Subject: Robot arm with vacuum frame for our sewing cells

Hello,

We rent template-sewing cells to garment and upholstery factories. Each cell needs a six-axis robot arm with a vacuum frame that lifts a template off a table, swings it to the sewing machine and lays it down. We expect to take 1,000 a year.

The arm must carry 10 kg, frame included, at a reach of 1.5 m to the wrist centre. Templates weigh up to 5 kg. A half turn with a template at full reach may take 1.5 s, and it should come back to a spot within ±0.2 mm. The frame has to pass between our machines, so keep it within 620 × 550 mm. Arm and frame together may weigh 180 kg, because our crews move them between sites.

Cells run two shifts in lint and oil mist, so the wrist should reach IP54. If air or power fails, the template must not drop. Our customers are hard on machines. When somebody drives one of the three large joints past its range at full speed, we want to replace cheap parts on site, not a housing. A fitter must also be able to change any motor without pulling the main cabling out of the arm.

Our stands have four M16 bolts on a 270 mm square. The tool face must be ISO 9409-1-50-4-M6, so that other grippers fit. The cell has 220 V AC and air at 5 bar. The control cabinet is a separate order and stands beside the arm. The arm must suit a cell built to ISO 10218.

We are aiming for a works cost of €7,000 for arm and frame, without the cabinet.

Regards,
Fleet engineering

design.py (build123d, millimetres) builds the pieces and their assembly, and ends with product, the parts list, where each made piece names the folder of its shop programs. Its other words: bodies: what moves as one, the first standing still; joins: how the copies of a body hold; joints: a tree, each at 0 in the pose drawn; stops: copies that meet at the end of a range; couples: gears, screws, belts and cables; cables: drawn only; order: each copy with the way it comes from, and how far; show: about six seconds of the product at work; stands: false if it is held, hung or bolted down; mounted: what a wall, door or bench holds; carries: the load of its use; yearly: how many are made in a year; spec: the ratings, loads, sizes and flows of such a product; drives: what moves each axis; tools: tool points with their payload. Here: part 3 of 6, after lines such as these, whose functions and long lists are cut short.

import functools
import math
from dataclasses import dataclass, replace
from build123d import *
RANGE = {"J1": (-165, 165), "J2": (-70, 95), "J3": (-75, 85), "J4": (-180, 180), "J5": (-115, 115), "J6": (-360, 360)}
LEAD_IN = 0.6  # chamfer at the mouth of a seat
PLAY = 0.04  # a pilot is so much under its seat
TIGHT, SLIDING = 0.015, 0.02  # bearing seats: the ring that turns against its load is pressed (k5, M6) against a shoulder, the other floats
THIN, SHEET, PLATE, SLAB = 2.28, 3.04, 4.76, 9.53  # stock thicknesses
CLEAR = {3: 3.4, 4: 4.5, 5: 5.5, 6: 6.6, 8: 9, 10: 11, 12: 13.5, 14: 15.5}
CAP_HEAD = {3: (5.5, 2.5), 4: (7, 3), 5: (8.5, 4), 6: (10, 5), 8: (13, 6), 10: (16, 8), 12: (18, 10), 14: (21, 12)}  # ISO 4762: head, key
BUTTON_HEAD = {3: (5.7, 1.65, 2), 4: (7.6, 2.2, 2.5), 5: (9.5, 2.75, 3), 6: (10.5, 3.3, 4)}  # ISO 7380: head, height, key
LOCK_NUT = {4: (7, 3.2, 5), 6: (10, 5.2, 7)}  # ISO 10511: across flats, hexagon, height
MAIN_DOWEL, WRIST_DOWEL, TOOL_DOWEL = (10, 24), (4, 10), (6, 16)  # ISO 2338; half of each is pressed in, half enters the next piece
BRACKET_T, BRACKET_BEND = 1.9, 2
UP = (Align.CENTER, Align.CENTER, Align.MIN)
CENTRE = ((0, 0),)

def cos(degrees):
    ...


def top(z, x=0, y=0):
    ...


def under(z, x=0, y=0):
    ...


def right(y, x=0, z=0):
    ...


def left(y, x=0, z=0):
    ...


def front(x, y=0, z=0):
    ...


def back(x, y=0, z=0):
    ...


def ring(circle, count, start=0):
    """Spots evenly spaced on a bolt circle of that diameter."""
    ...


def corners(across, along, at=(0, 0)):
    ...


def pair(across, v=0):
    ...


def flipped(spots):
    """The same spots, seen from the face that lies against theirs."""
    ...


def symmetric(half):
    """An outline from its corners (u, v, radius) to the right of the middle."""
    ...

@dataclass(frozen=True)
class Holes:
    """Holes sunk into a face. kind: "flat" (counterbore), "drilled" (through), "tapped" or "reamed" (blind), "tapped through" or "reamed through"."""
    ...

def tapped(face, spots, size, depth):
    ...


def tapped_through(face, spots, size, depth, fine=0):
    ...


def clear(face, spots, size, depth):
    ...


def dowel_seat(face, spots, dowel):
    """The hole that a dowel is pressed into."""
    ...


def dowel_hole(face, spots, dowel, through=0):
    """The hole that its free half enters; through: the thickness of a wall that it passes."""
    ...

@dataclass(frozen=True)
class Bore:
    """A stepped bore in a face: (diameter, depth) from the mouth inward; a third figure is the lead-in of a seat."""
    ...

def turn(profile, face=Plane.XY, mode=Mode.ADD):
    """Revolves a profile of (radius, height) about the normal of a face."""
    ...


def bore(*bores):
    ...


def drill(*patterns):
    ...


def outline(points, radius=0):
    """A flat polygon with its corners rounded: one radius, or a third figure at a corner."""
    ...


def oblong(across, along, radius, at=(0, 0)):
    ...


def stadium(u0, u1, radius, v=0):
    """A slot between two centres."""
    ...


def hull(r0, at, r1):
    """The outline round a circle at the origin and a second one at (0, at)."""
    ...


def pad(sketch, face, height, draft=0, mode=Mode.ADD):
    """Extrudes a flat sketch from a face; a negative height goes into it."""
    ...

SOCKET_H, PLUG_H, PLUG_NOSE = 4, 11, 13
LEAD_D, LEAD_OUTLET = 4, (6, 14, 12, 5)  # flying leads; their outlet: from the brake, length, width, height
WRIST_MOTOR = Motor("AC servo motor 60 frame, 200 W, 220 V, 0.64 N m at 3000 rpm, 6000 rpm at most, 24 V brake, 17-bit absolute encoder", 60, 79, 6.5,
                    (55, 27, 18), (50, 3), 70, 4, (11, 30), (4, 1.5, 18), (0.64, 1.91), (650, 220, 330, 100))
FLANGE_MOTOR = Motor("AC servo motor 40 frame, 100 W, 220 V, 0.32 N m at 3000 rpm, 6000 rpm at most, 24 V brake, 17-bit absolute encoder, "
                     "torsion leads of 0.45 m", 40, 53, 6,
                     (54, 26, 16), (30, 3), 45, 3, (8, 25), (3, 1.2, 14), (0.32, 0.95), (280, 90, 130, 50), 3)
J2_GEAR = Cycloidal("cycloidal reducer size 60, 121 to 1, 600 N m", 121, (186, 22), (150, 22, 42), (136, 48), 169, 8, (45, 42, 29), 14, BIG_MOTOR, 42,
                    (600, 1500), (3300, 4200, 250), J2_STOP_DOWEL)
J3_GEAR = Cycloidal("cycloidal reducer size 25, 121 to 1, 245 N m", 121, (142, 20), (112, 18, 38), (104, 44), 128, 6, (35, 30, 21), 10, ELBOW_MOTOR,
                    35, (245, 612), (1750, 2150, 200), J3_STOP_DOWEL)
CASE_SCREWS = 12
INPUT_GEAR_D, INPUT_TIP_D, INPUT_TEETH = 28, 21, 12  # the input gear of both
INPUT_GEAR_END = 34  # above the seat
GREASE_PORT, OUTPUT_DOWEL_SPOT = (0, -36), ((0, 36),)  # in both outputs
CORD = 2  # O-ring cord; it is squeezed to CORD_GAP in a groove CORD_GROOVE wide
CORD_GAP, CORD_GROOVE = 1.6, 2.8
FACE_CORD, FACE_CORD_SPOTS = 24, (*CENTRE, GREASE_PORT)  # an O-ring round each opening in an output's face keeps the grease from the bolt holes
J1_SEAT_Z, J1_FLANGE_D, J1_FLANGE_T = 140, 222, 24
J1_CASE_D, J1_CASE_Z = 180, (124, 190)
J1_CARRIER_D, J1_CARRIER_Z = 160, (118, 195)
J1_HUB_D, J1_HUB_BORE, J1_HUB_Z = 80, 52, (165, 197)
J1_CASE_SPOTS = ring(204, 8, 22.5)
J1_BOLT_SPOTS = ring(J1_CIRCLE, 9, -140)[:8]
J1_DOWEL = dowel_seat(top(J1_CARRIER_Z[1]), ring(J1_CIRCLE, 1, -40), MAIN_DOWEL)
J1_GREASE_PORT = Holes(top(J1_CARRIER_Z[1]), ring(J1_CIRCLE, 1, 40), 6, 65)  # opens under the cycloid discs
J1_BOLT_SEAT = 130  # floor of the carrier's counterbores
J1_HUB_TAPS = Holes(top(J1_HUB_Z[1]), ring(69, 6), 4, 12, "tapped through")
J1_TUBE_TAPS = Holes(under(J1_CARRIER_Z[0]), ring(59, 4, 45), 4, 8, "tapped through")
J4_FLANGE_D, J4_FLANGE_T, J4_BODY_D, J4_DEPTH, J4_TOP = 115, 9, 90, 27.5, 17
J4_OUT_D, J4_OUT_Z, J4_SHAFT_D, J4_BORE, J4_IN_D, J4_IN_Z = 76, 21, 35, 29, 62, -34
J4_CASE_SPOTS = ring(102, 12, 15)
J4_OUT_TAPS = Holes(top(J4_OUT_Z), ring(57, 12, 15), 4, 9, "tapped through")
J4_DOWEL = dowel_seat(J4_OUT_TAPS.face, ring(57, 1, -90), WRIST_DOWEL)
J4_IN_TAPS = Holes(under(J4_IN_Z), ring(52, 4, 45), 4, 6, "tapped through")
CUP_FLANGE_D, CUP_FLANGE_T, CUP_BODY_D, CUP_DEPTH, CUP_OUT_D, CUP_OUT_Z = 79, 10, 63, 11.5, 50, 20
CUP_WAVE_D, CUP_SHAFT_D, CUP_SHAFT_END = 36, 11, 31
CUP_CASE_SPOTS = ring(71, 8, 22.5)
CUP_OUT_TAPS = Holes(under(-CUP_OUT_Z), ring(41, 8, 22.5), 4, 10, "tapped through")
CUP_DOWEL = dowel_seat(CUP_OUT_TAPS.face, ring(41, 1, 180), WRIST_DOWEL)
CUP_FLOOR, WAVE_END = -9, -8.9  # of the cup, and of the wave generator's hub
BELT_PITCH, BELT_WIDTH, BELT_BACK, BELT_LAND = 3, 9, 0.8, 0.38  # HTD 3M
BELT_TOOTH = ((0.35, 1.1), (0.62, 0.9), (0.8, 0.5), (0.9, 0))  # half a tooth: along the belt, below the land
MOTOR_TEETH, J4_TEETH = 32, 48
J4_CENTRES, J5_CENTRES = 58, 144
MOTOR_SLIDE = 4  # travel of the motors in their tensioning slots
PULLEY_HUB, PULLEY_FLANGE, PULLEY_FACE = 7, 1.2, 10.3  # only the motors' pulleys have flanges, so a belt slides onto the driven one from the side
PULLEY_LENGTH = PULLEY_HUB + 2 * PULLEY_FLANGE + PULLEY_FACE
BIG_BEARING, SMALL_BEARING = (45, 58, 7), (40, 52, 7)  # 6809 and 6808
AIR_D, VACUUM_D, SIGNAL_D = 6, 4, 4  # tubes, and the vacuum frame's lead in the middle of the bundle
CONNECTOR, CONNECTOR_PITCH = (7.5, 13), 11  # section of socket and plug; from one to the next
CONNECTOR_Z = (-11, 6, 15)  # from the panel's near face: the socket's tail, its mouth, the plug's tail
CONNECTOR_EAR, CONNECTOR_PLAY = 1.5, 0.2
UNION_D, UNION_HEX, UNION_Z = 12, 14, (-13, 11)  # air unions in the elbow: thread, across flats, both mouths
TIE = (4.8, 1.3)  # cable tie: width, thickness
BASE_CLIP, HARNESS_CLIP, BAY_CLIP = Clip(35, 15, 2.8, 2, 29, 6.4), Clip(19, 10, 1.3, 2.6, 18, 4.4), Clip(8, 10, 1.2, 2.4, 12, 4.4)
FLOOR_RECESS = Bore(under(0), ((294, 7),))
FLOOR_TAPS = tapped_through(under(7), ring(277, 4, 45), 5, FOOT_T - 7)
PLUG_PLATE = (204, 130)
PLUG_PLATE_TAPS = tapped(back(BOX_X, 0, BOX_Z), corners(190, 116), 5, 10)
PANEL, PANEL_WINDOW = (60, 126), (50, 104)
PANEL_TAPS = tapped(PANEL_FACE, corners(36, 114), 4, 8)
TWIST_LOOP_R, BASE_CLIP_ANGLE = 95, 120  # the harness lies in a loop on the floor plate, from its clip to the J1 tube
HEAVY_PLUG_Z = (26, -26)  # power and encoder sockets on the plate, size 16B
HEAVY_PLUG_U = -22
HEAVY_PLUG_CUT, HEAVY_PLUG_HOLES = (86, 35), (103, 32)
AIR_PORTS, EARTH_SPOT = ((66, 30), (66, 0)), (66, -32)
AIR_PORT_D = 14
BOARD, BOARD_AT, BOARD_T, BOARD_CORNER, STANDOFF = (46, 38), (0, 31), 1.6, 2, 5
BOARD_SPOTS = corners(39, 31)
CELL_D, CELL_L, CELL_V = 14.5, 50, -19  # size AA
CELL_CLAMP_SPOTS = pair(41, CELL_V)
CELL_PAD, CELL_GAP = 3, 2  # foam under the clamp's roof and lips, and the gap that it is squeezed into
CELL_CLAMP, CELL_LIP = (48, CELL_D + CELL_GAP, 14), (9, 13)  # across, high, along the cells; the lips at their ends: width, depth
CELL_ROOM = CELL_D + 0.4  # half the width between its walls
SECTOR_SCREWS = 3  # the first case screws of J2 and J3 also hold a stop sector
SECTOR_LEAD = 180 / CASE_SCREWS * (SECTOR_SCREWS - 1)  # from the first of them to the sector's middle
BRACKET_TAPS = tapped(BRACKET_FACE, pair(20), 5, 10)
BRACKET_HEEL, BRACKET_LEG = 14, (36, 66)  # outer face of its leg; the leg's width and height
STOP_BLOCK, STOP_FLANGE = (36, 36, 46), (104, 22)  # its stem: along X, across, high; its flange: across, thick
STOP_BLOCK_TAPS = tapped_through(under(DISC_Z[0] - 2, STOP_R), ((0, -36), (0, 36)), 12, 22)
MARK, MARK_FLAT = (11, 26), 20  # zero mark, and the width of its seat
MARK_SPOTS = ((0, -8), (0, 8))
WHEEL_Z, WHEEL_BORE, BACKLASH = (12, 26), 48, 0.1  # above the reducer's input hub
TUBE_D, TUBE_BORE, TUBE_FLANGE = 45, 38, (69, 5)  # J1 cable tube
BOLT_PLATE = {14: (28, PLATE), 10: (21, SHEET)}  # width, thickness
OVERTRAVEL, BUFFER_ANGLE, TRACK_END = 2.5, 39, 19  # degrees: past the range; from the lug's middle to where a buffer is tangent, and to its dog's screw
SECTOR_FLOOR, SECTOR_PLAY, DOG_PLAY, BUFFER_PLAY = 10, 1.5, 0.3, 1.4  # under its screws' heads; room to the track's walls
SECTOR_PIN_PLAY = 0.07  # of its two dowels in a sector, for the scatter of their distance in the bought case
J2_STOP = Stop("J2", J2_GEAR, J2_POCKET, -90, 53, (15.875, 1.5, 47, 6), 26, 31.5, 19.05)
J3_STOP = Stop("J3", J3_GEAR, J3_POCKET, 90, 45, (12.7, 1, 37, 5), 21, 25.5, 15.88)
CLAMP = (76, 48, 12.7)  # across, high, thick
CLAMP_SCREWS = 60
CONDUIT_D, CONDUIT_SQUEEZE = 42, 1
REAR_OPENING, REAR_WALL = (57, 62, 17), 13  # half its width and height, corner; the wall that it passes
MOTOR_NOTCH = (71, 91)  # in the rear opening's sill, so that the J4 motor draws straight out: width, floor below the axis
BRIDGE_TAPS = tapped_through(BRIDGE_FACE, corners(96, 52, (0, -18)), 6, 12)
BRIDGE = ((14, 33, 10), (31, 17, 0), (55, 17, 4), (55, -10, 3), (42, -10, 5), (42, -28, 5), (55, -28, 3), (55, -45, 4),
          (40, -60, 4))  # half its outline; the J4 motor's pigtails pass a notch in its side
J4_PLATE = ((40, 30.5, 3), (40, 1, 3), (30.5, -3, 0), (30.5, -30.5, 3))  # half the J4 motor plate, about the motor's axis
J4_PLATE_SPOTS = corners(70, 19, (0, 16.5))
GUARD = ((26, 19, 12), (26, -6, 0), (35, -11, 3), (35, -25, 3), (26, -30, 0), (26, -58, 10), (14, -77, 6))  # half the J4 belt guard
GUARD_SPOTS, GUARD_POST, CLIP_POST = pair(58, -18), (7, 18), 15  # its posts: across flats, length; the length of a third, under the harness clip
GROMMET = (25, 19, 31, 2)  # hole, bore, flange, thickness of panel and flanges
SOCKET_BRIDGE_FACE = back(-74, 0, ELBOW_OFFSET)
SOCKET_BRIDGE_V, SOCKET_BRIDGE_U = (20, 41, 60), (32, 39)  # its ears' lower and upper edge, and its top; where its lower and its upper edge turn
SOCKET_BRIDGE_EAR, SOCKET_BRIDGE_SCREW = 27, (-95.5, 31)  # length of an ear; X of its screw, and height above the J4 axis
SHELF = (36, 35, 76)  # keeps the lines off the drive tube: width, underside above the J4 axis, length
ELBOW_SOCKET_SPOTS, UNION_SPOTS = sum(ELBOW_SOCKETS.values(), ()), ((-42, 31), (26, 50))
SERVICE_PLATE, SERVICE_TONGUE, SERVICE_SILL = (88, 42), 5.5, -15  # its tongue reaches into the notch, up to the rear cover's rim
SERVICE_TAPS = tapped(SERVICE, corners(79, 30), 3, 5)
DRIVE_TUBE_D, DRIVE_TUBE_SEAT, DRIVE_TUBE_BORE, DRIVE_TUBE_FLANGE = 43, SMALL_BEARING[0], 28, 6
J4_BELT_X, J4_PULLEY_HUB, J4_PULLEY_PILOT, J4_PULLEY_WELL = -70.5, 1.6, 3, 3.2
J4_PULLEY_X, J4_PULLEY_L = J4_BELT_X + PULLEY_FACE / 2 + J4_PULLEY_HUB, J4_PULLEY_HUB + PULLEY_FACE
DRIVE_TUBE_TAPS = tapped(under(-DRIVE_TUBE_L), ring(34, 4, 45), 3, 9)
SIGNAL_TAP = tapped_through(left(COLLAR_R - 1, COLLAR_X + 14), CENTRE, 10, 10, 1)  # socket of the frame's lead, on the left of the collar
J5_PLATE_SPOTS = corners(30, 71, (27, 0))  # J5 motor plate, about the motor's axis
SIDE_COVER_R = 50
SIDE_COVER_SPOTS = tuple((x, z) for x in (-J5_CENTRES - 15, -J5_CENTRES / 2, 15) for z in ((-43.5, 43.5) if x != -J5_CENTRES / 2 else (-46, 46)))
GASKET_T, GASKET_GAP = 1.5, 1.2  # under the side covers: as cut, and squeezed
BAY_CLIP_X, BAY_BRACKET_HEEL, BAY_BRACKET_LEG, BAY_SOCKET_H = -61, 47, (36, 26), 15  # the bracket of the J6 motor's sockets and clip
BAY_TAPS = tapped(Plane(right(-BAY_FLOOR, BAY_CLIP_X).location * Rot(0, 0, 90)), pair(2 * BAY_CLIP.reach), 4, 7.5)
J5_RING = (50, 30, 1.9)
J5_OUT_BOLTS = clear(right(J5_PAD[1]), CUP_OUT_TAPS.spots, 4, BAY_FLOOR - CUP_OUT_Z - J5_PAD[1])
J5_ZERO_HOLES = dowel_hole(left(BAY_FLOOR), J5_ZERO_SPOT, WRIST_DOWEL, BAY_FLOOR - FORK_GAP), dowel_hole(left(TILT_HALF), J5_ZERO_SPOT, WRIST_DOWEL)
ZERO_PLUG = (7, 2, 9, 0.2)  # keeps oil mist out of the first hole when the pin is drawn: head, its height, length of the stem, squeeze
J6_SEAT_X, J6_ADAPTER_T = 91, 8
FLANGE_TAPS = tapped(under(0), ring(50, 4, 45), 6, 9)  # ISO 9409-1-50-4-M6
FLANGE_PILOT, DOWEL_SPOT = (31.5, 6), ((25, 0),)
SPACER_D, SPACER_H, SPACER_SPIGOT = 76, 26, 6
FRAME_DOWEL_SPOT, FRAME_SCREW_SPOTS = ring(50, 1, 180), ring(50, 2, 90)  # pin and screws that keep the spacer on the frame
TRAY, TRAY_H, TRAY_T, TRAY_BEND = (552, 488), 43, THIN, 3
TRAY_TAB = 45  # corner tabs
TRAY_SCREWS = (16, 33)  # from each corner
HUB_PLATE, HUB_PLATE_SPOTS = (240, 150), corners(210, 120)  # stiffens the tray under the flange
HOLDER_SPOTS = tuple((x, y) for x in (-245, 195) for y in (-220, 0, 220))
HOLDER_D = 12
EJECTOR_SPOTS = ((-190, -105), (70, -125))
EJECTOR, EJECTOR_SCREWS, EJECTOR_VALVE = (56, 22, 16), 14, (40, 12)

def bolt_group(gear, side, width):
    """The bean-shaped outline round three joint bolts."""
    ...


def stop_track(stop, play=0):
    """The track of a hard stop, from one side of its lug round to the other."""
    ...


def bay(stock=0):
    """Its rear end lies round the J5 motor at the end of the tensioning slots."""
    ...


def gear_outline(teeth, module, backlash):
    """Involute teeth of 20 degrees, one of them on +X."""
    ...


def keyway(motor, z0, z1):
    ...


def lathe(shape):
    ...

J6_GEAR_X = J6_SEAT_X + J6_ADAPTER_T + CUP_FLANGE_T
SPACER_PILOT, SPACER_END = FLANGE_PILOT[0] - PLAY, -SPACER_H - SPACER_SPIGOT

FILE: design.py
SPACER_SHAPE = ([(SPACER_PILOT - 1, SPACER_END), (SPACER_PILOT, SPACER_END + 0.5), (SPACER_PILOT, -SPACER_H), (SPACER_D - 6, -SPACER_H), (SPACER_D, 0),
                 (SPACER_PILOT, 0), (SPACER_PILOT, 3.5), (SPACER_PILOT - 1, 4)], [(22, SPACER_END), (22, 4)])
SPACER_BOLTS = clear(top(0), FLANGE_TAPS.spots, 6, SPACER_H)
SPACER_DOWEL_HOLE = dowel_hole(top(0), DOWEL_SPOT, TOOL_DOWEL)
SPACER_DOWEL = dowel_seat(under(-SPACER_H), FRAME_DOWEL_SPOT, TOOL_DOWEL)
SPACER_TAPS = tapped(under(-SPACER_H), FRAME_SCREW_SPOTS, 5, 11)


def make_tool_spacer():
    with BuildPart() as spacer:
        lathe(SPACER_SHAPE)
        drill(SPACER_BOLTS, SPACER_DOWEL_HOLE, SPACER_DOWEL, SPACER_TAPS)
    return spacer.part


# ================================================================ plates
STOP_WELLS = Holes(top(STOP_FLANGE[1]), STOP_BLOCK_TAPS.spots, 20, 12.5, "flat")
STOP_BOLTS = clear(top(STOP_FLANGE[1] - STOP_WELLS.depth), STOP_WELLS.spots, 12, STOP_FLANGE[1] - STOP_WELLS.depth)


def make_j1_stop_block():
    with BuildPart() as block:
        pad(oblong(STOP_BLOCK[0], STOP_FLANGE[0], 3), top(0), STOP_FLANGE[1])
        pad(oblong(*STOP_BLOCK[:2], 3), top(0), STOP_BLOCK[2])
        drill(STOP_WELLS)
        drill(STOP_BOLTS)
    return block.part


def blank(outside, *holes):
    """A flat blank: its outline less windows, and less round holes given as (diameter, spots)."""
    with BuildSketch(mode=Mode.PRIVATE) as flat:
        add(outside)
        for hole in holes:
            if isinstance(hole, tuple):
                with Locations(*hole[1]):
                    Circle(hole[0] / 2, mode=Mode.SUBTRACT)
            else:
                add(hole, mode=Mode.SUBTRACT)
    return flat.sketch


def plate(flat, thickness, *patterns):
    with BuildPart() as piece:
        pad(flat, top(0), thickness)
        for holes in patterns:
            drill(holes)
    return piece.part


def disc(d):
    return Face(Wire.make_circle(d / 2))


def sunk(spots, size, thickness, floor):
    """Counterbores, and the screw holes under them."""
    return Holes(top(thickness), spots, CAP_HEAD[size][0] + 1, thickness - floor, "flat"), clear(top(floor), spots, size, floor)

def sector_plan(stop):
    """Blank, thickness, counterbores, screw holes and pin holes of a stop's fixed half. Its ends meet the buffers squarely."""
    (low, high), (inner, outer), gear = RANGE[stop.joint], stop.radii, stop.gear
    meets = 180 - (high - low) / 2 - OVERTRAVEL - BUFFER_ANGLE
    with BuildSketch(mode=Mode.PRIVATE) as flat:
        Circle(outer - SECTOR_PLAY)
        Circle(inner + SECTOR_PLAY, mode=Mode.SUBTRACT)
        for side in (1, -1):
            with Locations(Rot(0, 0, -side * meets) * Pos(0, side * (stop.nose + outer))):
                Rectangle(2 * outer, 2 * outer, mode=Mode.INTERSECT)
        fillet(vertices(), 0.5)
    spots = ring(gear.circle, 2 * CASE_SCREWS, -SECTOR_LEAD)[:2 * SECTOR_SCREWS - 1]
    return (flat.sketch, stop.sector_t, *sunk(spots[::2], gear.screw, stop.sector_t, SECTOR_FLOOR),
            Holes(top(stop.sector_t), spots[1::2], gear.pin[0] + SECTOR_PIN_PLAY, stop.sector_t, "reamed through"))


def dog_blank(stop):
    """The end of the track, up to the face that takes the buffer."""
    outer = stop.radii[1]
    with BuildSketch(mode=Mode.PRIVATE) as flat:
        add(stop_track(stop, DOG_PLAY).rotate(Axis.Z, -BUFFER_ANGLE))
        for place in (Pos(0, stop.socket.face.origin.Y - outer), Rot(0, 0, -BUFFER_ANGLE) * Pos(0, outer)):
            with Locations(place):
                Rectangle(2 * outer, 2 * outer, mode=Mode.INTERSECT)
    return flat.sketch


def make_j2_stop_sector():
    return plate(*sector_plan(J2_STOP))


def make_j2_stop_dog():
    return plate(dog_blank(J2_STOP), J2_STOP.dog_t, J2_STOP.dog_bolt, J2_STOP.socket)


def make_j3_stop_sector():
    return plate(*sector_plan(J3_STOP))


def make_j3_stop_dog():
    return plate(dog_blank(J3_STOP), J3_STOP.dog_t, J3_STOP.dog_bolt, J3_STOP.socket)


def crush_tube(stop):
    d, wall, length, _ = stop.tube
    with BuildPart() as buffer:
        Cylinder(d / 2, length, align=UP)
        Hole(d / 2 - wall)
    return buffer.part


def make_j2_stop_buffer():
    return crush_tube(J2_STOP)


def make_j3_stop_buffer():
    return crush_tube(J3_STOP)


def floor_blank():
    return blank(disc(FLOOR_RECESS.steps[0][0] - 2), (CLEAR[5], FLOOR_TAPS.spots),
                 (CLEAR[6], flipped(ring(2 * (TWIST_LOOP_R - BASE_CLIP.reach), 1, BASE_CLIP_ANGLE))))


def make_floor_plate():
    return plate(floor_blank(), SHEET)


HEAVY_PLUG_TAPS = tapped_through(top(PLATE), tuple(s for v in HEAVY_PLUG_Z for s in corners(*HEAVY_PLUG_HOLES, (HEAVY_PLUG_U, v))), 4, PLATE)
EARTH_TAP = tapped_through(top(PLATE), (EARTH_SPOT,), 4, PLATE)


def plug_plate_blank():
    return blank(oblong(*PLUG_PLATE, 6), (CLEAR[5], PLUG_PLATE_TAPS.spots), (AIR_PORT_D + 0.4, AIR_PORTS),
                 *(oblong(*HEAVY_PLUG_CUT, 2, (HEAVY_PLUG_U, v)) for v in HEAVY_PLUG_Z))


def make_plug_plate():
    return plate(plug_plate_blank(), PLATE, HEAVY_PLUG_TAPS, EARTH_TAP)


PANEL_INNER_TAPS = tapped_through(top(PLATE), (*((u + BOARD_AT[0], v + BOARD_AT[1]) for u, v in BOARD_SPOTS), *CELL_CLAMP_SPOTS), 3, PLATE)


def panel_blank():
    return blank(oblong(*PANEL, 5), (CLEAR[4], PANEL_TAPS.spots))


def make_battery_panel():
    return plate(panel_blank(), PLATE, PANEL_INNER_TAPS)


STRAP_T, STRAP_BEND = 0.76, 0.8


def make_cell_clamp():
    across, high, along = CELL_CLAMP
    half = [(CELL_ROOM, high, STRAP_BEND), (CELL_ROOM, 0, STRAP_BEND + STRAP_T), (across / 2, 0, 0), (across / 2, STRAP_T, 0),
            (CELL_ROOM + STRAP_T, STRAP_T, STRAP_BEND), (CELL_ROOM + STRAP_T, high + STRAP_T, STRAP_BEND + STRAP_T)]
    end, tip = CELL_L / 2 + CELL_GAP, high - CELL_LIP[1]
    spine = [(end, high, STRAP_BEND), (end, tip, 0), (end + STRAP_T, tip, 0), (end + STRAP_T, high + STRAP_T, STRAP_BEND + STRAP_T)]
    with BuildPart() as clamp:
        pad(outline(half + [(-u, v, r) for u, v, r in reversed(half)]), right(along / 2), along)
        pad(outline(spine + [(-u, v, r) for u, v, r in reversed(spine)]), front(-CELL_LIP[0] / 2), CELL_LIP[0])
        drill(clear(top(STRAP_T), tuple((u, 0) for u, _ in CELL_CLAMP_SPOTS), 3, STRAP_T))
    return clamp.part


def make_battery_board():
    return plate(blank(oblong(*BOARD, BOARD_CORNER), (3.2, BOARD_SPOTS)), BOARD_T)


def bolt_plate_blank(gear):
    return blank(bolt_group(gear, 1, BOLT_PLATE[gear.bolt][0]), (gear.bolt + 1, gear.bolt_spots[:3]))


def make_j2_bolt_plate():
    return plate(bolt_plate_blank(J2_GEAR), BOLT_PLATE[J2_GEAR.bolt][1])


def make_j3_bolt_plate():
    return plate(bolt_plate_blank(J3_GEAR), BOLT_PLATE[J3_GEAR.bolt][1])


def mark_blank():
    notches = (outline([(side * (MARK[0] / 2 + 1), -2), (side * (MARK[0] / 2 - 2.5), 0), (side * (MARK[0] / 2 + 1), 2)]) for side in (1, -1))
    return blank(oblong(*MARK, 1), (CLEAR[3], MARK_SPOTS), *notches)


def make_zero_mark():
    return plate(mark_blank(), THIN)


CLAMP_TAPS = tapped(right(0, 0, CLAMP[2] / 2), pair(CLAMP_SCREWS), 5, 13)


def clamp_blank():
    seat = CONDUIT_D / 2 + 0.5
    return blank(outline([(-CLAMP[0] / 2, 0, 0), (CLAMP[0] / 2, 0, 0), (CLAMP[0] / 2, CLAMP[1] + 2, 22), (-CLAMP[0] / 2, CLAMP[1] + 2, 22)]),
                 hull(seat, -40, seat).moved(Pos(0, CONDUIT_D - CONDUIT_SQUEEZE - seat)))


def make_conduit_clamp():
    return plate(clamp_blank(), CLAMP[2], CLAMP_TAPS)


def service_blank():
    across, along, tongue = SERVICE_PLATE[0] / 2, SERVICE_PLATE[1] / 2, MOTOR_NOTCH[0] / 2 - 1
    edge = symmetric([(tongue, along + SERVICE_TONGUE, 1), (tongue, along, 0), (across, along, 4), (across, -along, 4)])
    return blank(outline(edge), (CLEAR[3], SERVICE_TAPS.spots))


def make_service_plate():
    return plate(service_blank(), THIN)


def side_cover_blank():
    return blank(stadium(-J5_CENTRES, 0, SIDE_COVER_R), (CLEAR[3], SIDE_COVER_SPOTS))


def make_side_cover():
    return plate(side_cover_blank(), SHEET)


def gasket_blank():
    return blank(side_cover_blank(), bay())


def make_side_gasket():
    return plate(gasket_blank(), GASKET_T)


def upright_slot(u, v, width, travel):
    return stadium(-travel / 2, travel / 2, width / 2).moved(Location((u, v), 90))


# The 6808 sits on the drive tube before this plate slides over it, and centres the plate before its screws are tightened.
BRIDGE_SEAT = Bore(under(0), ((SMALL_BEARING[1] + SLIDING, SLAB, LEAD_IN),))


def bridge_blank():
    return blank(outline(symmetric(BRIDGE)), (SMALL_BEARING[1] - 2, CENTRE), (37, ((0, MOTOR_SLIDE / 2 - J4_CENTRES),)))


def bridge_slots():
    """The motor slides in these to tension its belt."""
    return [upright_slot(u, v - J4_CENTRES, CLEAR[4], MOTOR_SLIDE) for u, v in J4_PLATE_SPOTS]


BRIDGE_BOLTS = clear(top(SLAB), BRIDGE_TAPS.spots, 6, SLAB)
GUARD_TAPS = tapped_through(top(SLAB), GUARD_SPOTS, 4, SLAB)


def make_j4_bearing_plate():
    with BuildPart() as bridge:
        pad(blank(bridge_blank(), *bridge_slots()), top(0), SLAB)
        bore(BRIDGE_SEAT)
        drill(BRIDGE_BOLTS, GUARD_TAPS)
    return bridge.part


BRACKET_OUT = BRACKET_BEND + BRACKET_T


def socket_windows(spots):
    return [oblong(*(side + 2 * CONNECTOR_PLAY for side in CONNECTOR), 0.3, one) for one in spots]


def bracket(flat, heel, leg, taps=(), windows=()):
    """A flat sheet with a leg (width, height) bent up at its edge; the leg's outer face lies at Y = heel, and it takes a clip or sockets."""
    (width, high), start = leg, heel - BRACKET_OUT - 1
    with BuildPart() as sheet:
        pad(flat, top(0), BRACKET_T)
        pad(outline([(start, 0, 0), (heel, 0, BRACKET_OUT), (heel, high, 0), (heel - BRACKET_T, high, 0), (heel - BRACKET_T, BRACKET_T, BRACKET_BEND),
                     (start, BRACKET_T, 0)]), front(-width / 2), width)
        for tap in taps:
            drill(tap)
        for window in windows:
            pad(window, right(heel), BRACKET_T, mode=Mode.SUBTRACT)
    return sheet.part


BRACKET_CLIP_TAP = tapped_through(left(BRACKET_HEEL, HARNESS_CLIP.reach / 2, BRACKET_LEG[1] - 8), ((-HARNESS_CLIP.reach, 0),), 4, BRACKET_T)


def bracket_foot(heel, leg, taps):
    return blank(outline(symmetric([(leg[0] / 2, heel - BRACKET_OUT, 0), (leg[0] / 2, -8, 3)])), (CLEAR[taps.d], taps.spots)), heel, leg


def clip_bracket_plan():
    return *bracket_foot(BRACKET_HEEL, BRACKET_LEG, BRACKET_TAPS), [BRACKET_CLIP_TAP], []


def bay_bracket_plan():
    return *bracket_foot(BAY_BRACKET_HEEL, BAY_BRACKET_LEG, BAY_TAPS), [], socket_windows(pair(CONNECTOR_PITCH, BAY_SOCKET_H))


def make_clip_bracket():
    return bracket(*clip_bracket_plan())


def make_bay_bracket():
    return bracket(*bay_bracket_plan())


def guard_blank():
    return blank(outline(symmetric(GUARD)), (GROMMET[0], CENTRE), (CLEAR[4], GUARD_SPOTS))


def make_j4_belt_guard():
    return plate(guard_blank(), BRACKET_T)


# The socket bridge is drawn about the J4 axis, with the face that the plugs meet on z = 0. Its ears stand up and its shelf hangs down.
EAR_X = REAR_OPENING[0] - 0.02  # the ears lie on milled seats; the web gives what the bends stray by
EAR_TAPS = tuple(tapped_through(side(way * EAR_X, SOCKET_BRIDGE_SCREW[1], SOCKET_BRIDGE_FACE.origin.X - SOCKET_BRIDGE_SCREW[0]), CENTRE, 3, BRACKET_T)
                 for side, way in ((front, 1), (back, -1)))


def socket_bridge_web():
    (low, high, crest), (foot, brow), (wide, level, _), end = SOCKET_BRIDGE_V, SOCKET_BRIDGE_U, SHELF, EAR_X - BRACKET_OUT
    half = [(wide / 2 + 2, level + BRACKET_OUT, 0), (wide / 2 + 2, level - 3, 0), (foot, low, 2), (end, low, 0), (end, high, 0), (end - 1, high + 4, 0),
            (brow, crest, 3)]
    return blank(outline(symmetric(half)), (UNION_D + 0.4, UNION_SPOTS), *socket_windows(ELBOW_SOCKET_SPOTS))


def make_socket_bridge():
    (low, high, _), (wide, level, long), end, t = SOCKET_BRIDGE_V, SHELF, EAR_X - BRACKET_OUT, BRACKET_T
    ear = [(end - 1, -t, 0), (EAR_X, -t, BRACKET_OUT), (EAR_X, SOCKET_BRIDGE_EAR, 0), (EAR_X - t, SOCKET_BRIDGE_EAR, 0), (EAR_X - t, 0, BRACKET_BEND),
           (end - 1, 0, 0)]
    with BuildPart() as bridge:
        pad(socket_bridge_web(), top(0), -t)
        for way in (1, -1):
            pad(outline([(way * u, v, r) for u, v, r in ear]), right(high), high - low)
        pad(outline([(level + BRACKET_OUT + 1, 0, 0), (level, 0, BRACKET_OUT), (level, -long, 0), (level + t, -long, 0), (level + t, -t, BRACKET_BEND),
                     (level + BRACKET_OUT + 1, -t, 0)]), front(-wide / 2), wide)
        drill(*EAR_TAPS)
    return bridge.part


MOTOR_PLATE_TAPS = tapped_through(top(PLATE), WRIST_MOTOR.spots, WRIST_MOTOR.screw, PLATE)
J4_PLATE_TAPS = tapped_through(top(PLATE), J4_PLATE_SPOTS, 4, PLATE)


def j4_plate_blank():
    return blank(outline(symmetric(J4_PLATE)), (WRIST_MOTOR.pilot[0] + 0.3, CENTRE))


def make_j4_motor_plate():
    return plate(j4_plate_blank(), PLATE, MOTOR_PLATE_TAPS, J4_PLATE_TAPS)


def j5_plate_blank():
    edge = outline([(-29, -29.5, 5), (0, -40.5, 10), (51, -40.5, 3), (51, 40.5, 3), (0, 40.5, 10), (-29, 29.5, 5)])
    return blank(edge, (WRIST_MOTOR.pilot[0] + 0.3, CENTRE),
                 *(stadium(u - MOTOR_SLIDE / 2, u + MOTOR_SLIDE / 2, CLEAR[4] / 2, v) for u, v in J5_PLATE_SPOTS))


def make_j5_motor_plate():
    return plate(j5_plate_blank(), PLATE, MOTOR_PLATE_TAPS)


def j5_ring_blank():
    return blank(disc(J5_RING[0]), (J5_RING[1], CENTRE), (CLEAR[4], J5_OUT_BOLTS.spots))


def make_j5_bolt_ring():
    return plate(j5_ring_blank(), J5_RING[2])


HUB_HOLES = ((CLEAR[6], FLANGE_TAPS.spots), (CLEAR[5], FRAME_SCREW_SPOTS), (CLEAR[4], HUB_PLATE_SPOTS))  # in hub plate and tray
HUB_SEAT = Bore(under(0), ((FLANGE_PILOT[0], PLATE, LEAD_IN),))
HUB_DOWEL_HOLE = dowel_hole(under(0), FRAME_DOWEL_SPOT, TOOL_DOWEL, PLATE)


def hub_plate_blank():
    return blank(oblong(*HUB_PLATE, 12), (FLANGE_PILOT[0] - 2, CENTRE), *HUB_HOLES)


def make_hub_plate():
    with BuildPart() as hub:
        pad(hub_plate_blank(), top(0), PLATE)
        bore(HUB_SEAT)
        drill(HUB_DOWEL_HOLE)
    return hub.part


# The tray is drawn upside down, its deck on z = 0 and its rim standing up.
TRAY_OUT = TRAY_BEND + TRAY_T
TRAY_TAB_X, TRAY_TAB_PLAY = TRAY[0] / 2 - TRAY_T, 0.02  # the corner tabs lie against the side rims
TRAY_TAB_Z, TRAY_SCREW_Z = TRAY_OUT + 3, 25
EJECTOR_BOLTS = tuple((x + u, y) for x, y in EJECTOR_SPOTS for u, _ in pair(EJECTOR_SCREWS))
TRAY_HOLES = (*HUB_HOLES, (FLANGE_PILOT[0] + 1, CENTRE), (TOOL_DOWEL[0] + 1, FRAME_DOWEL_SPOT), (HOLDER_D + 0.5, HOLDER_SPOTS),
              (CLEAR[4], tuple((x, -y) for x, y in EJECTOR_BOLTS)))
TRAY_BOLTS = tuple(clear(face, tuple((way * (TRAY[1] / 2 - u), TRAY_SCREW_Z) for way in (1, -1) for u in TRAY_SCREWS), 4, 2 * TRAY_T)
                   for face in (front(TRAY[0] / 2), back(-TRAY[0] / 2)))


def channel(width, high):
    """Section of the sheet, bent up at both sides."""
    half = [(width / 2, 0, TRAY_OUT), (width / 2, high, 0), (width / 2 - TRAY_T, high, 0), (width / 2 - TRAY_T, TRAY_T, TRAY_BEND)]
    return outline(half + [(-u, v, r) for u, v, r in reversed(half)])


def make_tray():
    length, width = TRAY
    with BuildPart() as tray:
        pad(channel(length, TRAY_H), right(width / 2 - TRAY_OUT), width - 2 * TRAY_OUT)
        pad(channel(width, TRAY_H), front(TRAY_OUT - TRAY_TAB_X), 2 * (TRAY_TAB_X - TRAY_OUT))
        for way in (0, 180):  # front and rear rim end in tabs, which lie inside the side rims
            pad(channel(2 * (TRAY_TAB_X - TRAY_TAB_PLAY), TRAY_TAB).moved(Pos(0, -width / 2)).rotate(Axis.Z, way), top(TRAY_TAB_Z),
                TRAY_H - TRAY_TAB_Z)
        drill(*(Holes(top(TRAY_T), spots, d, TRAY_T) for d, spots in TRAY_HOLES), *(replace(h, depth=h.depth + 0.1) for h in TRAY_BOLTS))
    return tray.part


# ================================================================ bought pieces
def tube(d, hole, z0, z1, mode=Mode.ADD):
    turn([(hole / 2, z0), (d / 2, z0), (d / 2, z1), (hole / 2, z1)], mode=mode)


def hexagon(across, z0, z1, mode=Mode.ADD):
    pad(outline(ring(across / cos(30), 6)), top(z0), z1 - z0, mode=mode)


def motor_block(motor, z0, z1, relieved=True):
    with BuildSketch(mode=Mode.PRIVATE) as section:
        Rectangle(motor.frame, motor.frame)
        Circle(motor.corner / 2, mode=Mode.INTERSECT)
        if relieved:  # room for the screws and their key
            room = CAP_HEAD[motor.screw][0] + 1.5
            with PolarLocations(motor.circle / 2 + 10, 4, 45):
                SlotCenterToCenter(20, room, mode=Mode.SUBTRACT)
    pad(section.sketch, top(z0), z1 - z0)


def rotor_shape(motor):
    """Shaft with the tail that carries brake disc and encoder, magnet drum, and brake disc: (diameter, from, to)."""
    stator, brake, _ = motor.lengths
    neck = motor.shaft[0] + 4
    return (neck, -stator - brake - 6, motor.pilot[1] + 2), (0.48 * motor.frame, 0.16 * -stator - 0.66 * stator,
            0.16 * -stator - motor.flange / 2), (0.6 * motor.frame, -stator - 0.3 * brake, -stator - 0.15 * brake)


def rotor_room(motor):
    for d, z0, z1 in rotor_shape(motor):
        tube(d + 0.1 if d == motor.shaft[0] + 4 else d + 1, 0, z0 - 0.1, z1 + 0.1, Mode.SUBTRACT)


@functools.cache
def make_motor_stator(motor):
    with BuildPart() as stator:
        motor_block(motor, -motor.flange, 0, False)
        motor_block(motor, -motor.lengths[0], -motor.flange)
        tube(motor.pilot[0] - PLAY, 0, 0, motor.pilot[1])
        if motor.frame < 60:
            start, long, wide, high = LEAD_OUTLET
            pad(oblong(wide, long, 2, (0, start + long / 2 - motor.lengths[0])), back(-motor.frame / 2), high)
        rotor_room(motor)
        drill(clear(top(0), motor.spots, motor.screw, motor.flange))
    return stator.part


@functools.cache
def make_motor_rotor(motor):
    (d, length), (width, high, long) = motor.shaft, motor.key
    with BuildPart() as rotor:
        turn([(0, 0), (d / 2 - 0.01, 0), (d / 2 - 0.01, length - 0.5), (d / 2 - 0.5, length), (0, length)])
        for size, z0, z1 in rotor_shape(motor):
            tube(size, 0, z0, z1)
        pad(upright_slot(0, length - 2 - long / 2, width, long - width), front(d / 4), d / 4 + high)  # DIN 6885 key
        if motor.end_screw:
            drill(motor.end_tap)
    return rotor.part


def sockets(motor):
    for which in (0, 1):
        mouth, way = motor.socket(which)
        if motor.frame >= 80:
            pad(oblong(14, 13, 2, mouth[:2]), top(mouth[2]), -20)
        else:  # the keyed plug is drawn as one with its socket
            pad(oblong(11, 12, 2, (mouth[0], 0)), top(-motor.length), -SOCKET_H)
            pad(oblong(12, PLUG_NOSE + 7, 2, (mouth[0], (PLUG_NOSE - 7) / 2)), top(-motor.length - SOCKET_H), -PLUG_H)


@functools.cache
def make_motor_brake(motor):
    with BuildPart() as brake:
        motor_block(motor, -motor.lengths[0] - motor.lengths[1], -motor.lengths[0])
        rotor_room(motor)
        if motor.frame >= 80:
            sockets(motor)
    return brake.part


@functools.cache
def make_motor_encoder(motor):
    r, z = 0.35 * motor.frame + 2 * (motor.frame < 80), motor.lengths[2] - motor.length
    with BuildPart() as encoder:
        turn([(0, z), (r, z), (r, 2 - motor.length), (r - 2, -motor.length), (0, -motor.length)])
        rotor_room(motor)
        if motor.frame == 60:
            sockets(motor)
    return encoder.part


def cord_groove(face):
    """The groove of a face O-ring."""
    inner, outer = ((FACE_CORD + CORD + side * CORD_GROOVE) / 2 for side in (-1, 1))
    turn([(inner, 0), (outer, 0), (outer, -CORD_GAP), (inner, -CORD_GAP)], face, Mode.SUBTRACT)


PILOT_CORD_Z = -10


@functools.cache
def make_cycloidal_case(gear):
    (flange, thick), (body, below, above), out = gear.flange, gear.body, gear.output[0]
    with BuildPart() as case:
        lathe(([(body - 1.5, -below), (body - PLAY, 0.7 - below), (body - PLAY, 0), (flange, 0), (flange, thick), (body, thick), (body, above - 1),
                (body - 2, above)],
               [(out + 0.1, -below), (out + 0.1, 0), (out - 10, 0), (out - 10, thick), (out + 0.1, thick), (out + 0.1, above)]))
        tube(body + 1, body - 2 * CORD_GAP, PILOT_CORD_Z - CORD_GROOVE / 2, PILOT_CORD_Z + CORD_GROOVE / 2, Mode.SUBTRACT)
        drill(clear(top(thick), ring(gear.circle, CASE_SCREWS), gear.screw, thick), gear.pin_seats)
    return case.part


@functools.cache
def make_cycloidal_output(gear):
    (out, high), below, thick = gear.output, gear.body[1], gear.flange[1]
    with BuildPart() as output:
        lathe(([(out - PLAY, -below), (out - PLAY, -0.1), (out - 10.4, -0.1), (out - 10.4, thick + 0.1), (out - PLAY, thick + 0.1),
                (out - PLAY, high - 0.5), (out - 1, high)],
               [(INPUT_GEAR_D + 1, -below), (INPUT_GEAR_D + 1, 8.2), (INPUT_TIP_D + 0.2, 8.2), (INPUT_TIP_D + 0.2, high)]))
        for centre in FACE_CORD_SPOTS:
            cord_groove(top(high, *centre))
        drill(gear.taps, gear.dowel, Holes(top(high), (GREASE_PORT,), 6, high + below))
    return output.part


@functools.cache
def make_cycloidal_input(gear):
    start, (d, length) = gear.motor.pilot[1] + 2 - gear.motor_seat, gear.motor.shaft
    with BuildPart() as pinion:
        tube(INPUT_GEAR_D, 0, start, 8)
        tube(INPUT_TIP_D - 7, 0, 8, INPUT_GEAR_END)
        pad(gear_outline(INPUT_TEETH, INPUT_TIP_D / (INPUT_TEETH + 2), BACKLASH), top(INPUT_GEAR_END), -12)
        tube(d, 0, start, length - gear.motor_seat + 1, Mode.SUBTRACT)
        keyway(gear.motor, start, length - gear.motor_seat + 1)
        tube(CLEAR[6], 0, start, INPUT_GEAR_END, Mode.SUBTRACT)
    return pinion.part


def make_j1_case():
    (z0, z1), seat, out = J1_CASE_Z, J1_SEAT_Z, J1_CARRIER_D
    with BuildPart() as case:
        lathe(([(J1_CASE_D - 1.5, z0), (J1_CASE_D - PLAY, z0 + 0.7), (J1_CASE_D - PLAY, seat), (J1_FLANGE_D, seat), (J1_FLANGE_D, seat + J1_FLANGE_T),
                (J1_CASE_D, seat + J1_FLANGE_T), (J1_CASE_D, z1 - 1.5), (J1_CASE_D - 1.5, z1)],
               [(out + 0.1, z0), (out + 0.1, seat), (out - 5, seat), (out - 5, seat + J1_FLANGE_T), (out + 0.1, seat + J1_FLANGE_T),
                (out + 0.1, z1)]))
        drill(clear(top(seat + J1_FLANGE_T), J1_CASE_SPOTS, 10, J1_FLANGE_T))
    return case.part


TUBE_CORD_Z = J1_CARRIER_Z[0] + 14


def make_j1_carrier():
    (z0, z1), seat, out = J1_CARRIER_Z, J1_SEAT_Z, J1_CARRIER_D - PLAY
    with BuildPart() as carrier:
        lathe(([(out, z0), (out, seat - 0.1), (out - 5.4, seat - 0.1), (out - 5.4, seat + J1_FLANGE_T + 0.1), (out, seat + J1_FLANGE_T + 0.1),
                (out, z1 - 0.5), (out - 1, z1)],
               [(TUBE_D + 1.5, z0), (TUBE_D + 0.1, z0 + 1), (TUBE_D + 0.1, J1_HUB_Z[0] - 0.1), (J1_HUB_D + 6.2, J1_HUB_Z[0] - 0.1),
                (J1_HUB_D + 6.2, J1_HUB_Z[0] + 10.1), (J1_HUB_D + 0.1, J1_HUB_Z[0] + 10.1), (J1_HUB_D + 0.1, z1)]))
        tube(TUBE_D + 2 * CORD_GAP, 0, TUBE_CORD_Z - CORD_GROOVE / 2, TUBE_CORD_Z + CORD_GROOVE / 2, Mode.SUBTRACT)
        drill(Holes(under(z0), J1_BOLT_SPOTS, 14, J1_BOLT_SEAT - z0, "flat"), J1_TUBE_TAPS)
        drill(clear(top(z1), J1_BOLT_SPOTS, 8, z1 - z0), J1_DOWEL, J1_GREASE_PORT)
    return carrier.part


def make_j1_input_hub():
    with BuildPart() as hub:
        tube(J1_HUB_D, J1_HUB_BORE, *J1_HUB_Z)
        tube(J1_HUB_D + 6, J1_HUB_BORE, J1_HUB_Z[0], J1_HUB_Z[0] + 10)
        drill(J1_HUB_TAPS)
    return hub.part


def make_j4_gear_housing():
    with BuildPart() as case:
        lathe(([(J4_BODY_D - 1.6, -J4_DEPTH), (J4_BODY_D - PLAY, 0.8 - J4_DEPTH), (J4_BODY_D - PLAY, 0), (J4_FLANGE_D, 0), (J4_FLANGE_D, J4_FLANGE_T),
                (J4_BODY_D, J4_FLANGE_T), (J4_BODY_D, J4_TOP)],
               [(J4_SHAFT_D + 0.1, -J4_DEPTH), (J4_SHAFT_D + 0.1, -18), (64, -18), (64, 2), (J4_OUT_D + 4.2, 2), (J4_OUT_D + 4.2, 8),
                (J4_OUT_D + 0.1, 8), (J4_OUT_D + 0.1, J4_TOP)]))
        drill(clear(top(J4_FLANGE_T), J4_CASE_SPOTS, 4, J4_FLANGE_T))
    return case.part


def make_j4_gear_output():
    with BuildPart() as output:
        lathe(([(63.5, -17), (63.5, 2.1), (J4_OUT_D + 4, 2.1), (J4_OUT_D + 4, 7.9), (J4_OUT_D, 7.9), (J4_OUT_D, J4_OUT_Z - 0.5),
                (J4_OUT_D - 1, J4_OUT_Z)], [(61.5, -17), (61.5, 3), (J4_SHAFT_D + 0.1, 3), (J4_SHAFT_D + 0.1, J4_OUT_Z)]))
        drill(J4_OUT_TAPS, J4_DOWEL)
    return output.part


def make_j4_gear_input():
    with BuildPart() as shaft:
        tube(J4_SHAFT_D, J4_BORE, J4_IN_Z, J4_OUT_Z - 1)
        tube(J4_IN_D, J4_BORE, J4_IN_Z, -J4_DEPTH - 0.1)
        tube(61.2, J4_BORE, -17.9, -8)  # wave generator
        drill(replace(J4_IN_TAPS, depth=7))
    return shaft.part


@functools.cache
def make_cup_housing():
    with BuildPart() as case:
        lathe(([(CUP_BODY_D - 1, -CUP_DEPTH), (CUP_BODY_D - PLAY, 0.5 - CUP_DEPTH), (CUP_BODY_D - PLAY, 0), (CUP_FLANGE_D - PLAY, 0),
                (CUP_FLANGE_D - PLAY, CUP_FLANGE_T)],
               [(CUP_OUT_D + 0.1, -CUP_DEPTH), (CUP_OUT_D + 0.1, -9), (CUP_OUT_D + 5.2, -9), (CUP_OUT_D + 5.2, -4), (CUP_WAVE_D + 2.4, -4),
                (CUP_WAVE_D + 2.4, 7), (18.1, 7), (18.1, CUP_FLANGE_T)]))
        drill(clear(top(CUP_FLANGE_T), CUP_CASE_SPOTS, 4, CUP_FLANGE_T))
    return case.part


def make_cup_output(*ports):
    with BuildPart() as output:
        lathe(([(CUP_OUT_D - 1, -CUP_OUT_Z), (CUP_OUT_D - PLAY, 0.5 - CUP_OUT_Z), (CUP_OUT_D - PLAY, -8.9), (CUP_OUT_D + 5, -8.9),
                (CUP_OUT_D + 5, -4.1), (CUP_WAVE_D + 2, -4.1), (CUP_WAVE_D + 2, 6.5)],
               [(0, -CUP_OUT_Z), (0, CUP_FLOOR), (CUP_WAVE_D + 0.2, CUP_FLOOR), (CUP_WAVE_D + 0.2, 6.5)]))
        drill(CUP_OUT_TAPS, CUP_DOWEL, *ports)
    return output.part


def make_wave_generator(with_shaft):
    with BuildPart() as wave:
        tube(CUP_WAVE_D, 0, 0, 6.9)
        tube(18, 0, WAVE_END, CUP_FLANGE_T)
        if with_shaft:
            tube(CUP_SHAFT_D - 0.02, 0, 0, CUP_SHAFT_END)
            pad(upright_slot(0, CUP_SHAFT_END - 10, WRIST_MOTOR.key[0], 12), front(2), CUP_SHAFT_D / 2 - 2 + WRIST_MOTOR.key[1])
        else:  # a screw draws the hub's end wall against the end of the motor's shaft
            floor = J6_GEAR_X - J6_SEAT_X - FLANGE_MOTOR.shaft[1]
            tube(FLANGE_MOTOR.shaft[0], 0, floor, CUP_FLANGE_T, Mode.SUBTRACT)
            keyway(FLANGE_MOTOR, floor, CUP_FLANGE_T)
            tube(CLEAR[FLANGE_MOTOR.end_screw], 0, WAVE_END, floor, Mode.SUBTRACT)
    return wave.part


def pitch_radius(teeth):
    return teeth * BELT_PITCH / (2 * math.pi)

def pulley_body(teeth, hub, hub_d, flanged=False):
    """HTD 3M pulley, a groove on +X, its hub's end on z = 0 and its teeth from z = hub."""
    r = pitch_radius(teeth) - BELT_LAND
    groove = [(-1, 0.02), (-0.95, -0.55), (-0.75, -1), (-0.4, -1.25), (0.4, -1.25), (0.75, -1), (0.95, -0.55), (1, 0.02)]
    points = [Vector(math.sqrt(r * r - u * u) + min(h, 0), u).rotate(Axis.Z, 360 * k / teeth) for k in range(teeth) for u, h in groove]
    tube(hub_d, 0, 0, hub)
    for z in (hub - PULLEY_FLANGE, hub + PULLEY_FACE) * flanged:
        tube(2 * r + 4.5, 0, z, z + PULLEY_FLANGE)
    pad(Face(Wire.make_polygon(points)), top(hub), PULLEY_FACE)


PULLEY_HUB_D = 22
PULLEY_SET_TAP = Holes(back(-PULLEY_HUB_D / 2, 0, PULLEY_HUB / 2), CENTRE, 4, (PULLEY_HUB_D - CUP_SHAFT_D) / 2, "tapped through")


@functools.cache
def make_small_pulley(flanged):
    with BuildPart() as pulley:
        pulley_body(MOTOR_TEETH, PULLEY_HUB + PULLEY_FLANGE, PULLEY_HUB_D, flanged)
        tube(CUP_SHAFT_D, 0, 0, PULLEY_LENGTH, Mode.SUBTRACT)
        keyway(WRIST_MOTOR, 0, PULLEY_LENGTH)
        drill(replace(PULLEY_SET_TAP, depth=PULLEY_HUB_D / 2))
    return pulley.part


J4_PULLEY_BOLTS = clear(top(J4_PULLEY_L - J4_PULLEY_WELL), DRIVE_TUBE_TAPS.spots, 3, J4_PULLEY_L - J4_PULLEY_WELL - J4_PULLEY_PILOT)


def make_j4_pulley():
    with BuildPart() as pulley:
        pulley_body(J4_TEETH, J4_PULLEY_HUB, DRIVE_TUBE_D)
        bore(Bore(under(0), ((DRIVE_TUBE_SEAT, J4_PULLEY_PILOT), (DRIVE_TUBE_BORE, J4_PULLEY_L))), Bore(top(J4_PULLEY_L), ((40, J4_PULLEY_WELL),)))
        drill(J4_PULLEY_BOLTS)
    return pulley.part


def belt_point(first, second, centres, s, h):
    """The point s along a belt, clockwise from the top of its first pulley, and h outside its pitch line."""
    r1, r2 = pitch_radius(first), pitch_radius(second)
    a = math.asin((r1 - r2) / centres)
    run, wrap = centres * math.cos(a), r2 * (math.pi - 2 * a)
    if s < run:
        return (r1 + h) * math.sin(a) + s * math.cos(a), (r1 + h) * math.cos(a) - s * math.sin(a)
    if s < run + wrap:
        t = math.pi / 2 - a - (s - run) / r2
        return centres + (r2 + h) * math.cos(t), (r2 + h) * math.sin(t)
    if (s := s - run - wrap) < run:
        return centres + (r2 + h) * math.sin(a) - s * math.cos(a), -(r2 + h) * math.cos(a) - s * math.sin(a)
    t = a - math.pi / 2 - (s - run) / r1
    return (r1 + h) * math.cos(t), (r1 + h) * math.sin(t)


def make_belt(first, second, centres, teeth):
    """First pulley at the origin, second on +X; a tooth lies at the far side of the second."""
    r1, r2 = pitch_radius(first), pitch_radius(second)
    a = math.asin((r1 - r2) / centres)
    far = centres * math.cos(a) + r2 * (math.pi / 2 - a)
    half = [(u, -BELT_LAND + 0.03 - depth) for u, depth in BELT_TOOTH]
    phase = far % BELT_PITCH
    inside = [belt_point(first, second, centres, (phase + k * BELT_PITCH + u) % (teeth * BELT_PITCH), h) for k in range(teeth)
              for u, h in [(-u, h) for u, h in half[::-1]] + half]
    with BuildPart() as belt:
        pad(hull(r1 + BELT_BACK, centres, r2 + BELT_BACK).rotate(Axis.Z, -90), top(-BELT_WIDTH / 2), BELT_WIDTH)
        pad(Face(Wire.make_polygon(inside)), top(-BELT_WIDTH / 2), BELT_WIDTH, mode=Mode.SUBTRACT)
    return belt.part


@functools.cache
def make_bearing_ring(size, outer):
    d, out, width = size
    mid, ball = (d + out) / 2, (out - d) / 4
    with BuildPart() as race:
        tube(*((out, mid + 0.6 * ball) if outer else (mid - 0.6 * ball, d)), 0, width)
        chamfer(race.edges().filter_by(GeomType.CIRCLE), 0.25)
        with Locations((0, 0, width / 2)):
            Torus(mid / 2, 0.51 * ball, mode=Mode.SUBTRACT)
    return race.part


@functools.cache
def make_bearing_balls(size):
    d, out, width = size
    mid, ball = (d + out) / 2, (out - d) / 4
    with BuildPart() as balls:
        tube(mid + 0.35 * ball, mid - 0.35 * ball, width / 2 - 0.2 * ball, width / 2 + 0.6 * ball)
        with Locations((0, 0, width / 2)), PolarLocations(mid / 2, 24):
            Sphere(ball / 2)
    return balls.part


def make_shaft_seal(d, seat, width):
    out = seat + 0.3  # DIN 3760: its rubber coat is so much over the seat
    with BuildPart() as seal:
        turn([(out / 2, 0), (out / 2, width), (out / 2 - 1.8, width), (out / 2 - 1.8, 1.8), (d / 2 + 2.6, 1.8), (d / 2 + 2.6, width - 1),
              (d / 2 + 0.8, width - 1), (d / 2 - 0.3, width - 2.5), (d / 2 + 1, 1.5), (d / 2 + 1, 0)])
    return seal.part


def make_o_ring(d, thick=CORD):
    with BuildPart() as cord:
        Torus((d + thick) / 2, thick / 2)
    return cord.part


def make_sleeve(d, hole, length):
    with BuildPart() as sleeve:
        tube(d, hole, 0, length)
    return sleeve.part


@functools.cache
def make_screw(standard, d, length):
    with BuildPart() as screw:
        shank = [(0, -length), (d / 2 - 0.075 * d, -length), (d / 2, 0.075 * d - length), (d / 2, 0)]
        if standard == "ISO4762":
            (head, key), high = CAP_HEAD[d], d
            turn([*shank, (head / 2, 0), (head / 2, 0.9 * d), (head / 2 - 0.1 * d, d), (0, d)])
        elif standard == "ISO7380":
            head, high, key = BUTTON_HEAD[d]
            turn([*shank, (head / 2, 0), (head / 2, 0.15 * high), (0.45 * head, 0.45 * high), (0.36 * head, 0.8 * high), (0.6 * key, high),
                  (0, high)])
        else:
            key, high = d / 2, 0
            turn([*shank, (0, 0)])
        hexagon(key, high - 0.5 * (high or d), high, Mode.SUBTRACT)
    return screw.part


def make_nut(d, across, high):
    with BuildPart() as nut:
        hexagon(across, 0, high)
        Hole(d / 2)
    return nut.part


@functools.cache
def make_lock_nut(d):
    across, body, high = LOCK_NUT[d]
    with BuildPart() as nut:
        hexagon(across, 0, body)
        turn([(0, body), (0.47 * across, body), (0.4 * across, high), (0, high)])
        Hole(d / 2)
    return nut.part


def make_screw_plug():  # DIN 908 M10 x 1
    with BuildPart() as plug:
        turn([(0, -8), (4.4, -8), (5, -7.4), (5, 0), (7, 0), (7, 2.6), (6.6, 3), (0, 3)])
        hexagon(5, -2, 3, Mode.SUBTRACT)
    return plug.part


def make_taper_plug():  # DIN 906 M10 x 1
    with BuildPart() as plug:
        turn([(0, -8), (4.4, -8), (5, -7.4), (5, 0), (0, 0)])
        hexagon(5, -4, 0, Mode.SUBTRACT)
    return plug.part


def make_zero_plug():
    head, high, stem, squeeze = ZERO_PLUG
    with BuildPart() as plug:
        tube(head, 0, 0, high)
        tube(J5_ZERO_HOLES[0].d + squeeze, 0, -stem, 0)
    return plug.part


POST_STUD = 7


def post_tap(length):
    return Holes(top(length), CENTRE, 4, 8, "tapped through")


def make_post(length):
    with BuildPart() as post:
        hexagon(GUARD_POST[0], 0, length)
        tube(post_tap(length).d, 0, -POST_STUD, 0)
        drill(post_tap(length))
    return post.part


PLUG_NOSE_SECTION, PLUG_DEPTH = tuple(side - 2 for side in CONNECTOR), 8


def make_lead_socket():
    """It snaps into its window from behind, and holds the panel between a rim and two barbs. The plug's latch hooks in on -Y."""
    (wide, high), (tail, mouth, _) = CONNECTOR, CONNECTOR_Z
    with BuildPart() as socket:
        pad(oblong(wide, high, 0.5), top(tail), mouth - tail)
        pad(oblong(wide, high + 2 * CONNECTOR_EAR, 0.5), top(-BRACKET_T), -CONNECTOR_EAR)
        pad(outline(symmetric([(high / 2 + 0.7, 0, 0), (high / 2, 3, 0)])), front(-2), 4)
        pad(oblong(*PLUG_NOSE_SECTION, 0.5), top(mouth), -PLUG_DEPTH, mode=Mode.SUBTRACT)
    return socket.part


def make_lead_plug():
    (wide, high), (_, mouth, tail) = CONNECTOR, CONNECTOR_Z
    latch = [(0, mouth - 2.5), (1.5, mouth - 2.5), (3, tail), (2, tail), (1.2, mouth + 4), (0, mouth + 4)]
    with BuildPart() as plug:
        pad(oblong(wide, high, 0.5), top(mouth), tail - mouth)
        pad(oblong(*PLUG_NOSE_SECTION, 0.5), top(mouth), -PLUG_DEPTH)
        pad(outline([(-high / 2 - out, z) for out, z in latch]), front(-2), 4)
    return plug.part


def make_air_union():
    with BuildPart() as union:
        tube(UNION_D, 0, UNION_Z[0], 0)
        hexagon(UNION_HEX, 0, 4)
        tube(UNION_D - 1, 0, 4, UNION_Z[1])
        Hole(AIR_D / 2 + 0.1)
    return union.part


def make_motor_tie(motor, leads, d):
    """A cable tie round a motor and the two leads that lie on its -X side; its head stands beside them."""
    (wide, thick), half = TIE, motor.frame / 2
    flat = motor.corner / 2 * math.sqrt(2) - half
    low, high = min(leads) - d / 2, max(leads) + d / 2
    with BuildSketch(mode=Mode.PRIVATE) as band:
        inside = outline([(half, -flat), (half, flat), (flat, half), (-flat, half), (-half, flat), (-half - d, high), (-half - d, low), (-half, -flat),
                          (-flat, -half), (flat, -half)])
        offset(inside, thick)
        with Locations((-half - d / 2 - thick, low - 4)):
            Rectangle(d, 6)
        add(inside, mode=Mode.SUBTRACT)
    with BuildPart() as tie:
        pad(band.sketch, top(-wide / 2), wide)
    return tie.part


def make_grommet():
    hole, inside, flange, thick = GROMMET
    with BuildPart() as grommet:
        lathe(([(flange - 1, -thick), (flange, 0), (hole, 0), (hole, thick), (flange, thick), (flange - 1, 2 * thick)],
               [(inside + 2, -thick), (inside, 1 - thick), (inside, 2 * thick - 1), (inside + 2, 2 * thick)]))
    return grommet.part


SIGNAL_STUB, SIGNAL_MOUTH = 8, (17, 0, 15)


def make_signal_socket():
    """M8 panel socket; its angled plug, whose lead leaves along +X, is drawn as one with it"""
    with BuildPart() as socket:
        tube(SIGNAL_TAP.d, 0, -SIGNAL_STUB, 0)
        hexagon(13, 0, 3)
        tube(10.5, 0, 3, SIGNAL_MOUTH[2] + 5.5)
        pad(disc(9), front(0, 0, SIGNAL_MOUTH[2]), SIGNAL_MOUTH[0])
    return socket.part


def make_heavy_socket():
    """Bulkhead housing of size 16B with its insert and two locking levers."""
    across, high = HEAVY_PLUG_CUT
    with BuildPart() as socket:
        pad(oblong(113, 43, 4), top(0), 4)
        pad(oblong(across + 7, 43, 5), top(4), 23)
        pad(oblong(across - 4, high - 1, 2), top(0), -12)
        pad(oblong(across, high + 1, 3), top(27), -10, mode=Mode.SUBTRACT)
        pad(oblong(across - 8, high - 8, 2), top(17), 14)
        with BuildPart():
            for way in (1, -1):
                pad(outline([(way * 28, 10), (way * 36, 8), (way * 50, 20), (way * 64, 24), (way * 63, 28), (way * 32, 26)], 1), right(23), 46)
            pad(oblong(114, 42.8, 0), top(0), 40, mode=Mode.SUBTRACT)
        with Locations((0, 0, 27)), GridLocations(7, 6.5, 10, 4):
            Hole(1.3, 8)
        drill(clear(top(4), corners(*HEAVY_PLUG_HOLES), 4, 4))
    return socket.part


def make_air_bulkhead():
    with BuildPart() as union:
        hexagon(17, 0, 5)
        tube(13, 0, 5, 14)
        tube(AIR_PORT_D, 0, -16, 0)
        Hole(AIR_D / 2 + 0.1)
    return union.part


def make_push_elbow(thread, stub, tube_d):
    """Push-in elbow; its tube leaves along +X. The bulkhead kind takes a second tube in its stub."""
    body = tube_d + 6.5
    with BuildPart() as elbow:
        tube(thread, 0, -stub, 0)
        hexagon(thread + 3, 0, 4)
        tube(body - 0.4, 0, 4, ELBOW_AXIS)
        pad(disc(body), front(-body / 2, 0, ELBOW_AXIS), ELBOW_REACH + body / 2 - 2)
        pad(disc(tube_d + 4), front(0, 0, ELBOW_AXIS), ELBOW_REACH)
        tube(min(tube_d + 0.2, thread - 2), 0, -stub, ELBOW_AXIS, Mode.SUBTRACT)
        pad(disc(tube_d + 0.3), front(-tube_d / 2 - 0.5, 0, ELBOW_AXIS), 30, mode=Mode.SUBTRACT)
    return elbow.part


ELBOW_AXIS, ELBOW_REACH, AIR_STUB, VACUUM_STUB = 12, 19, 15, 6
HOLDER_TOP, CUP_SEAT, CUP_D, CUP_H = 50, -58, 46, 18
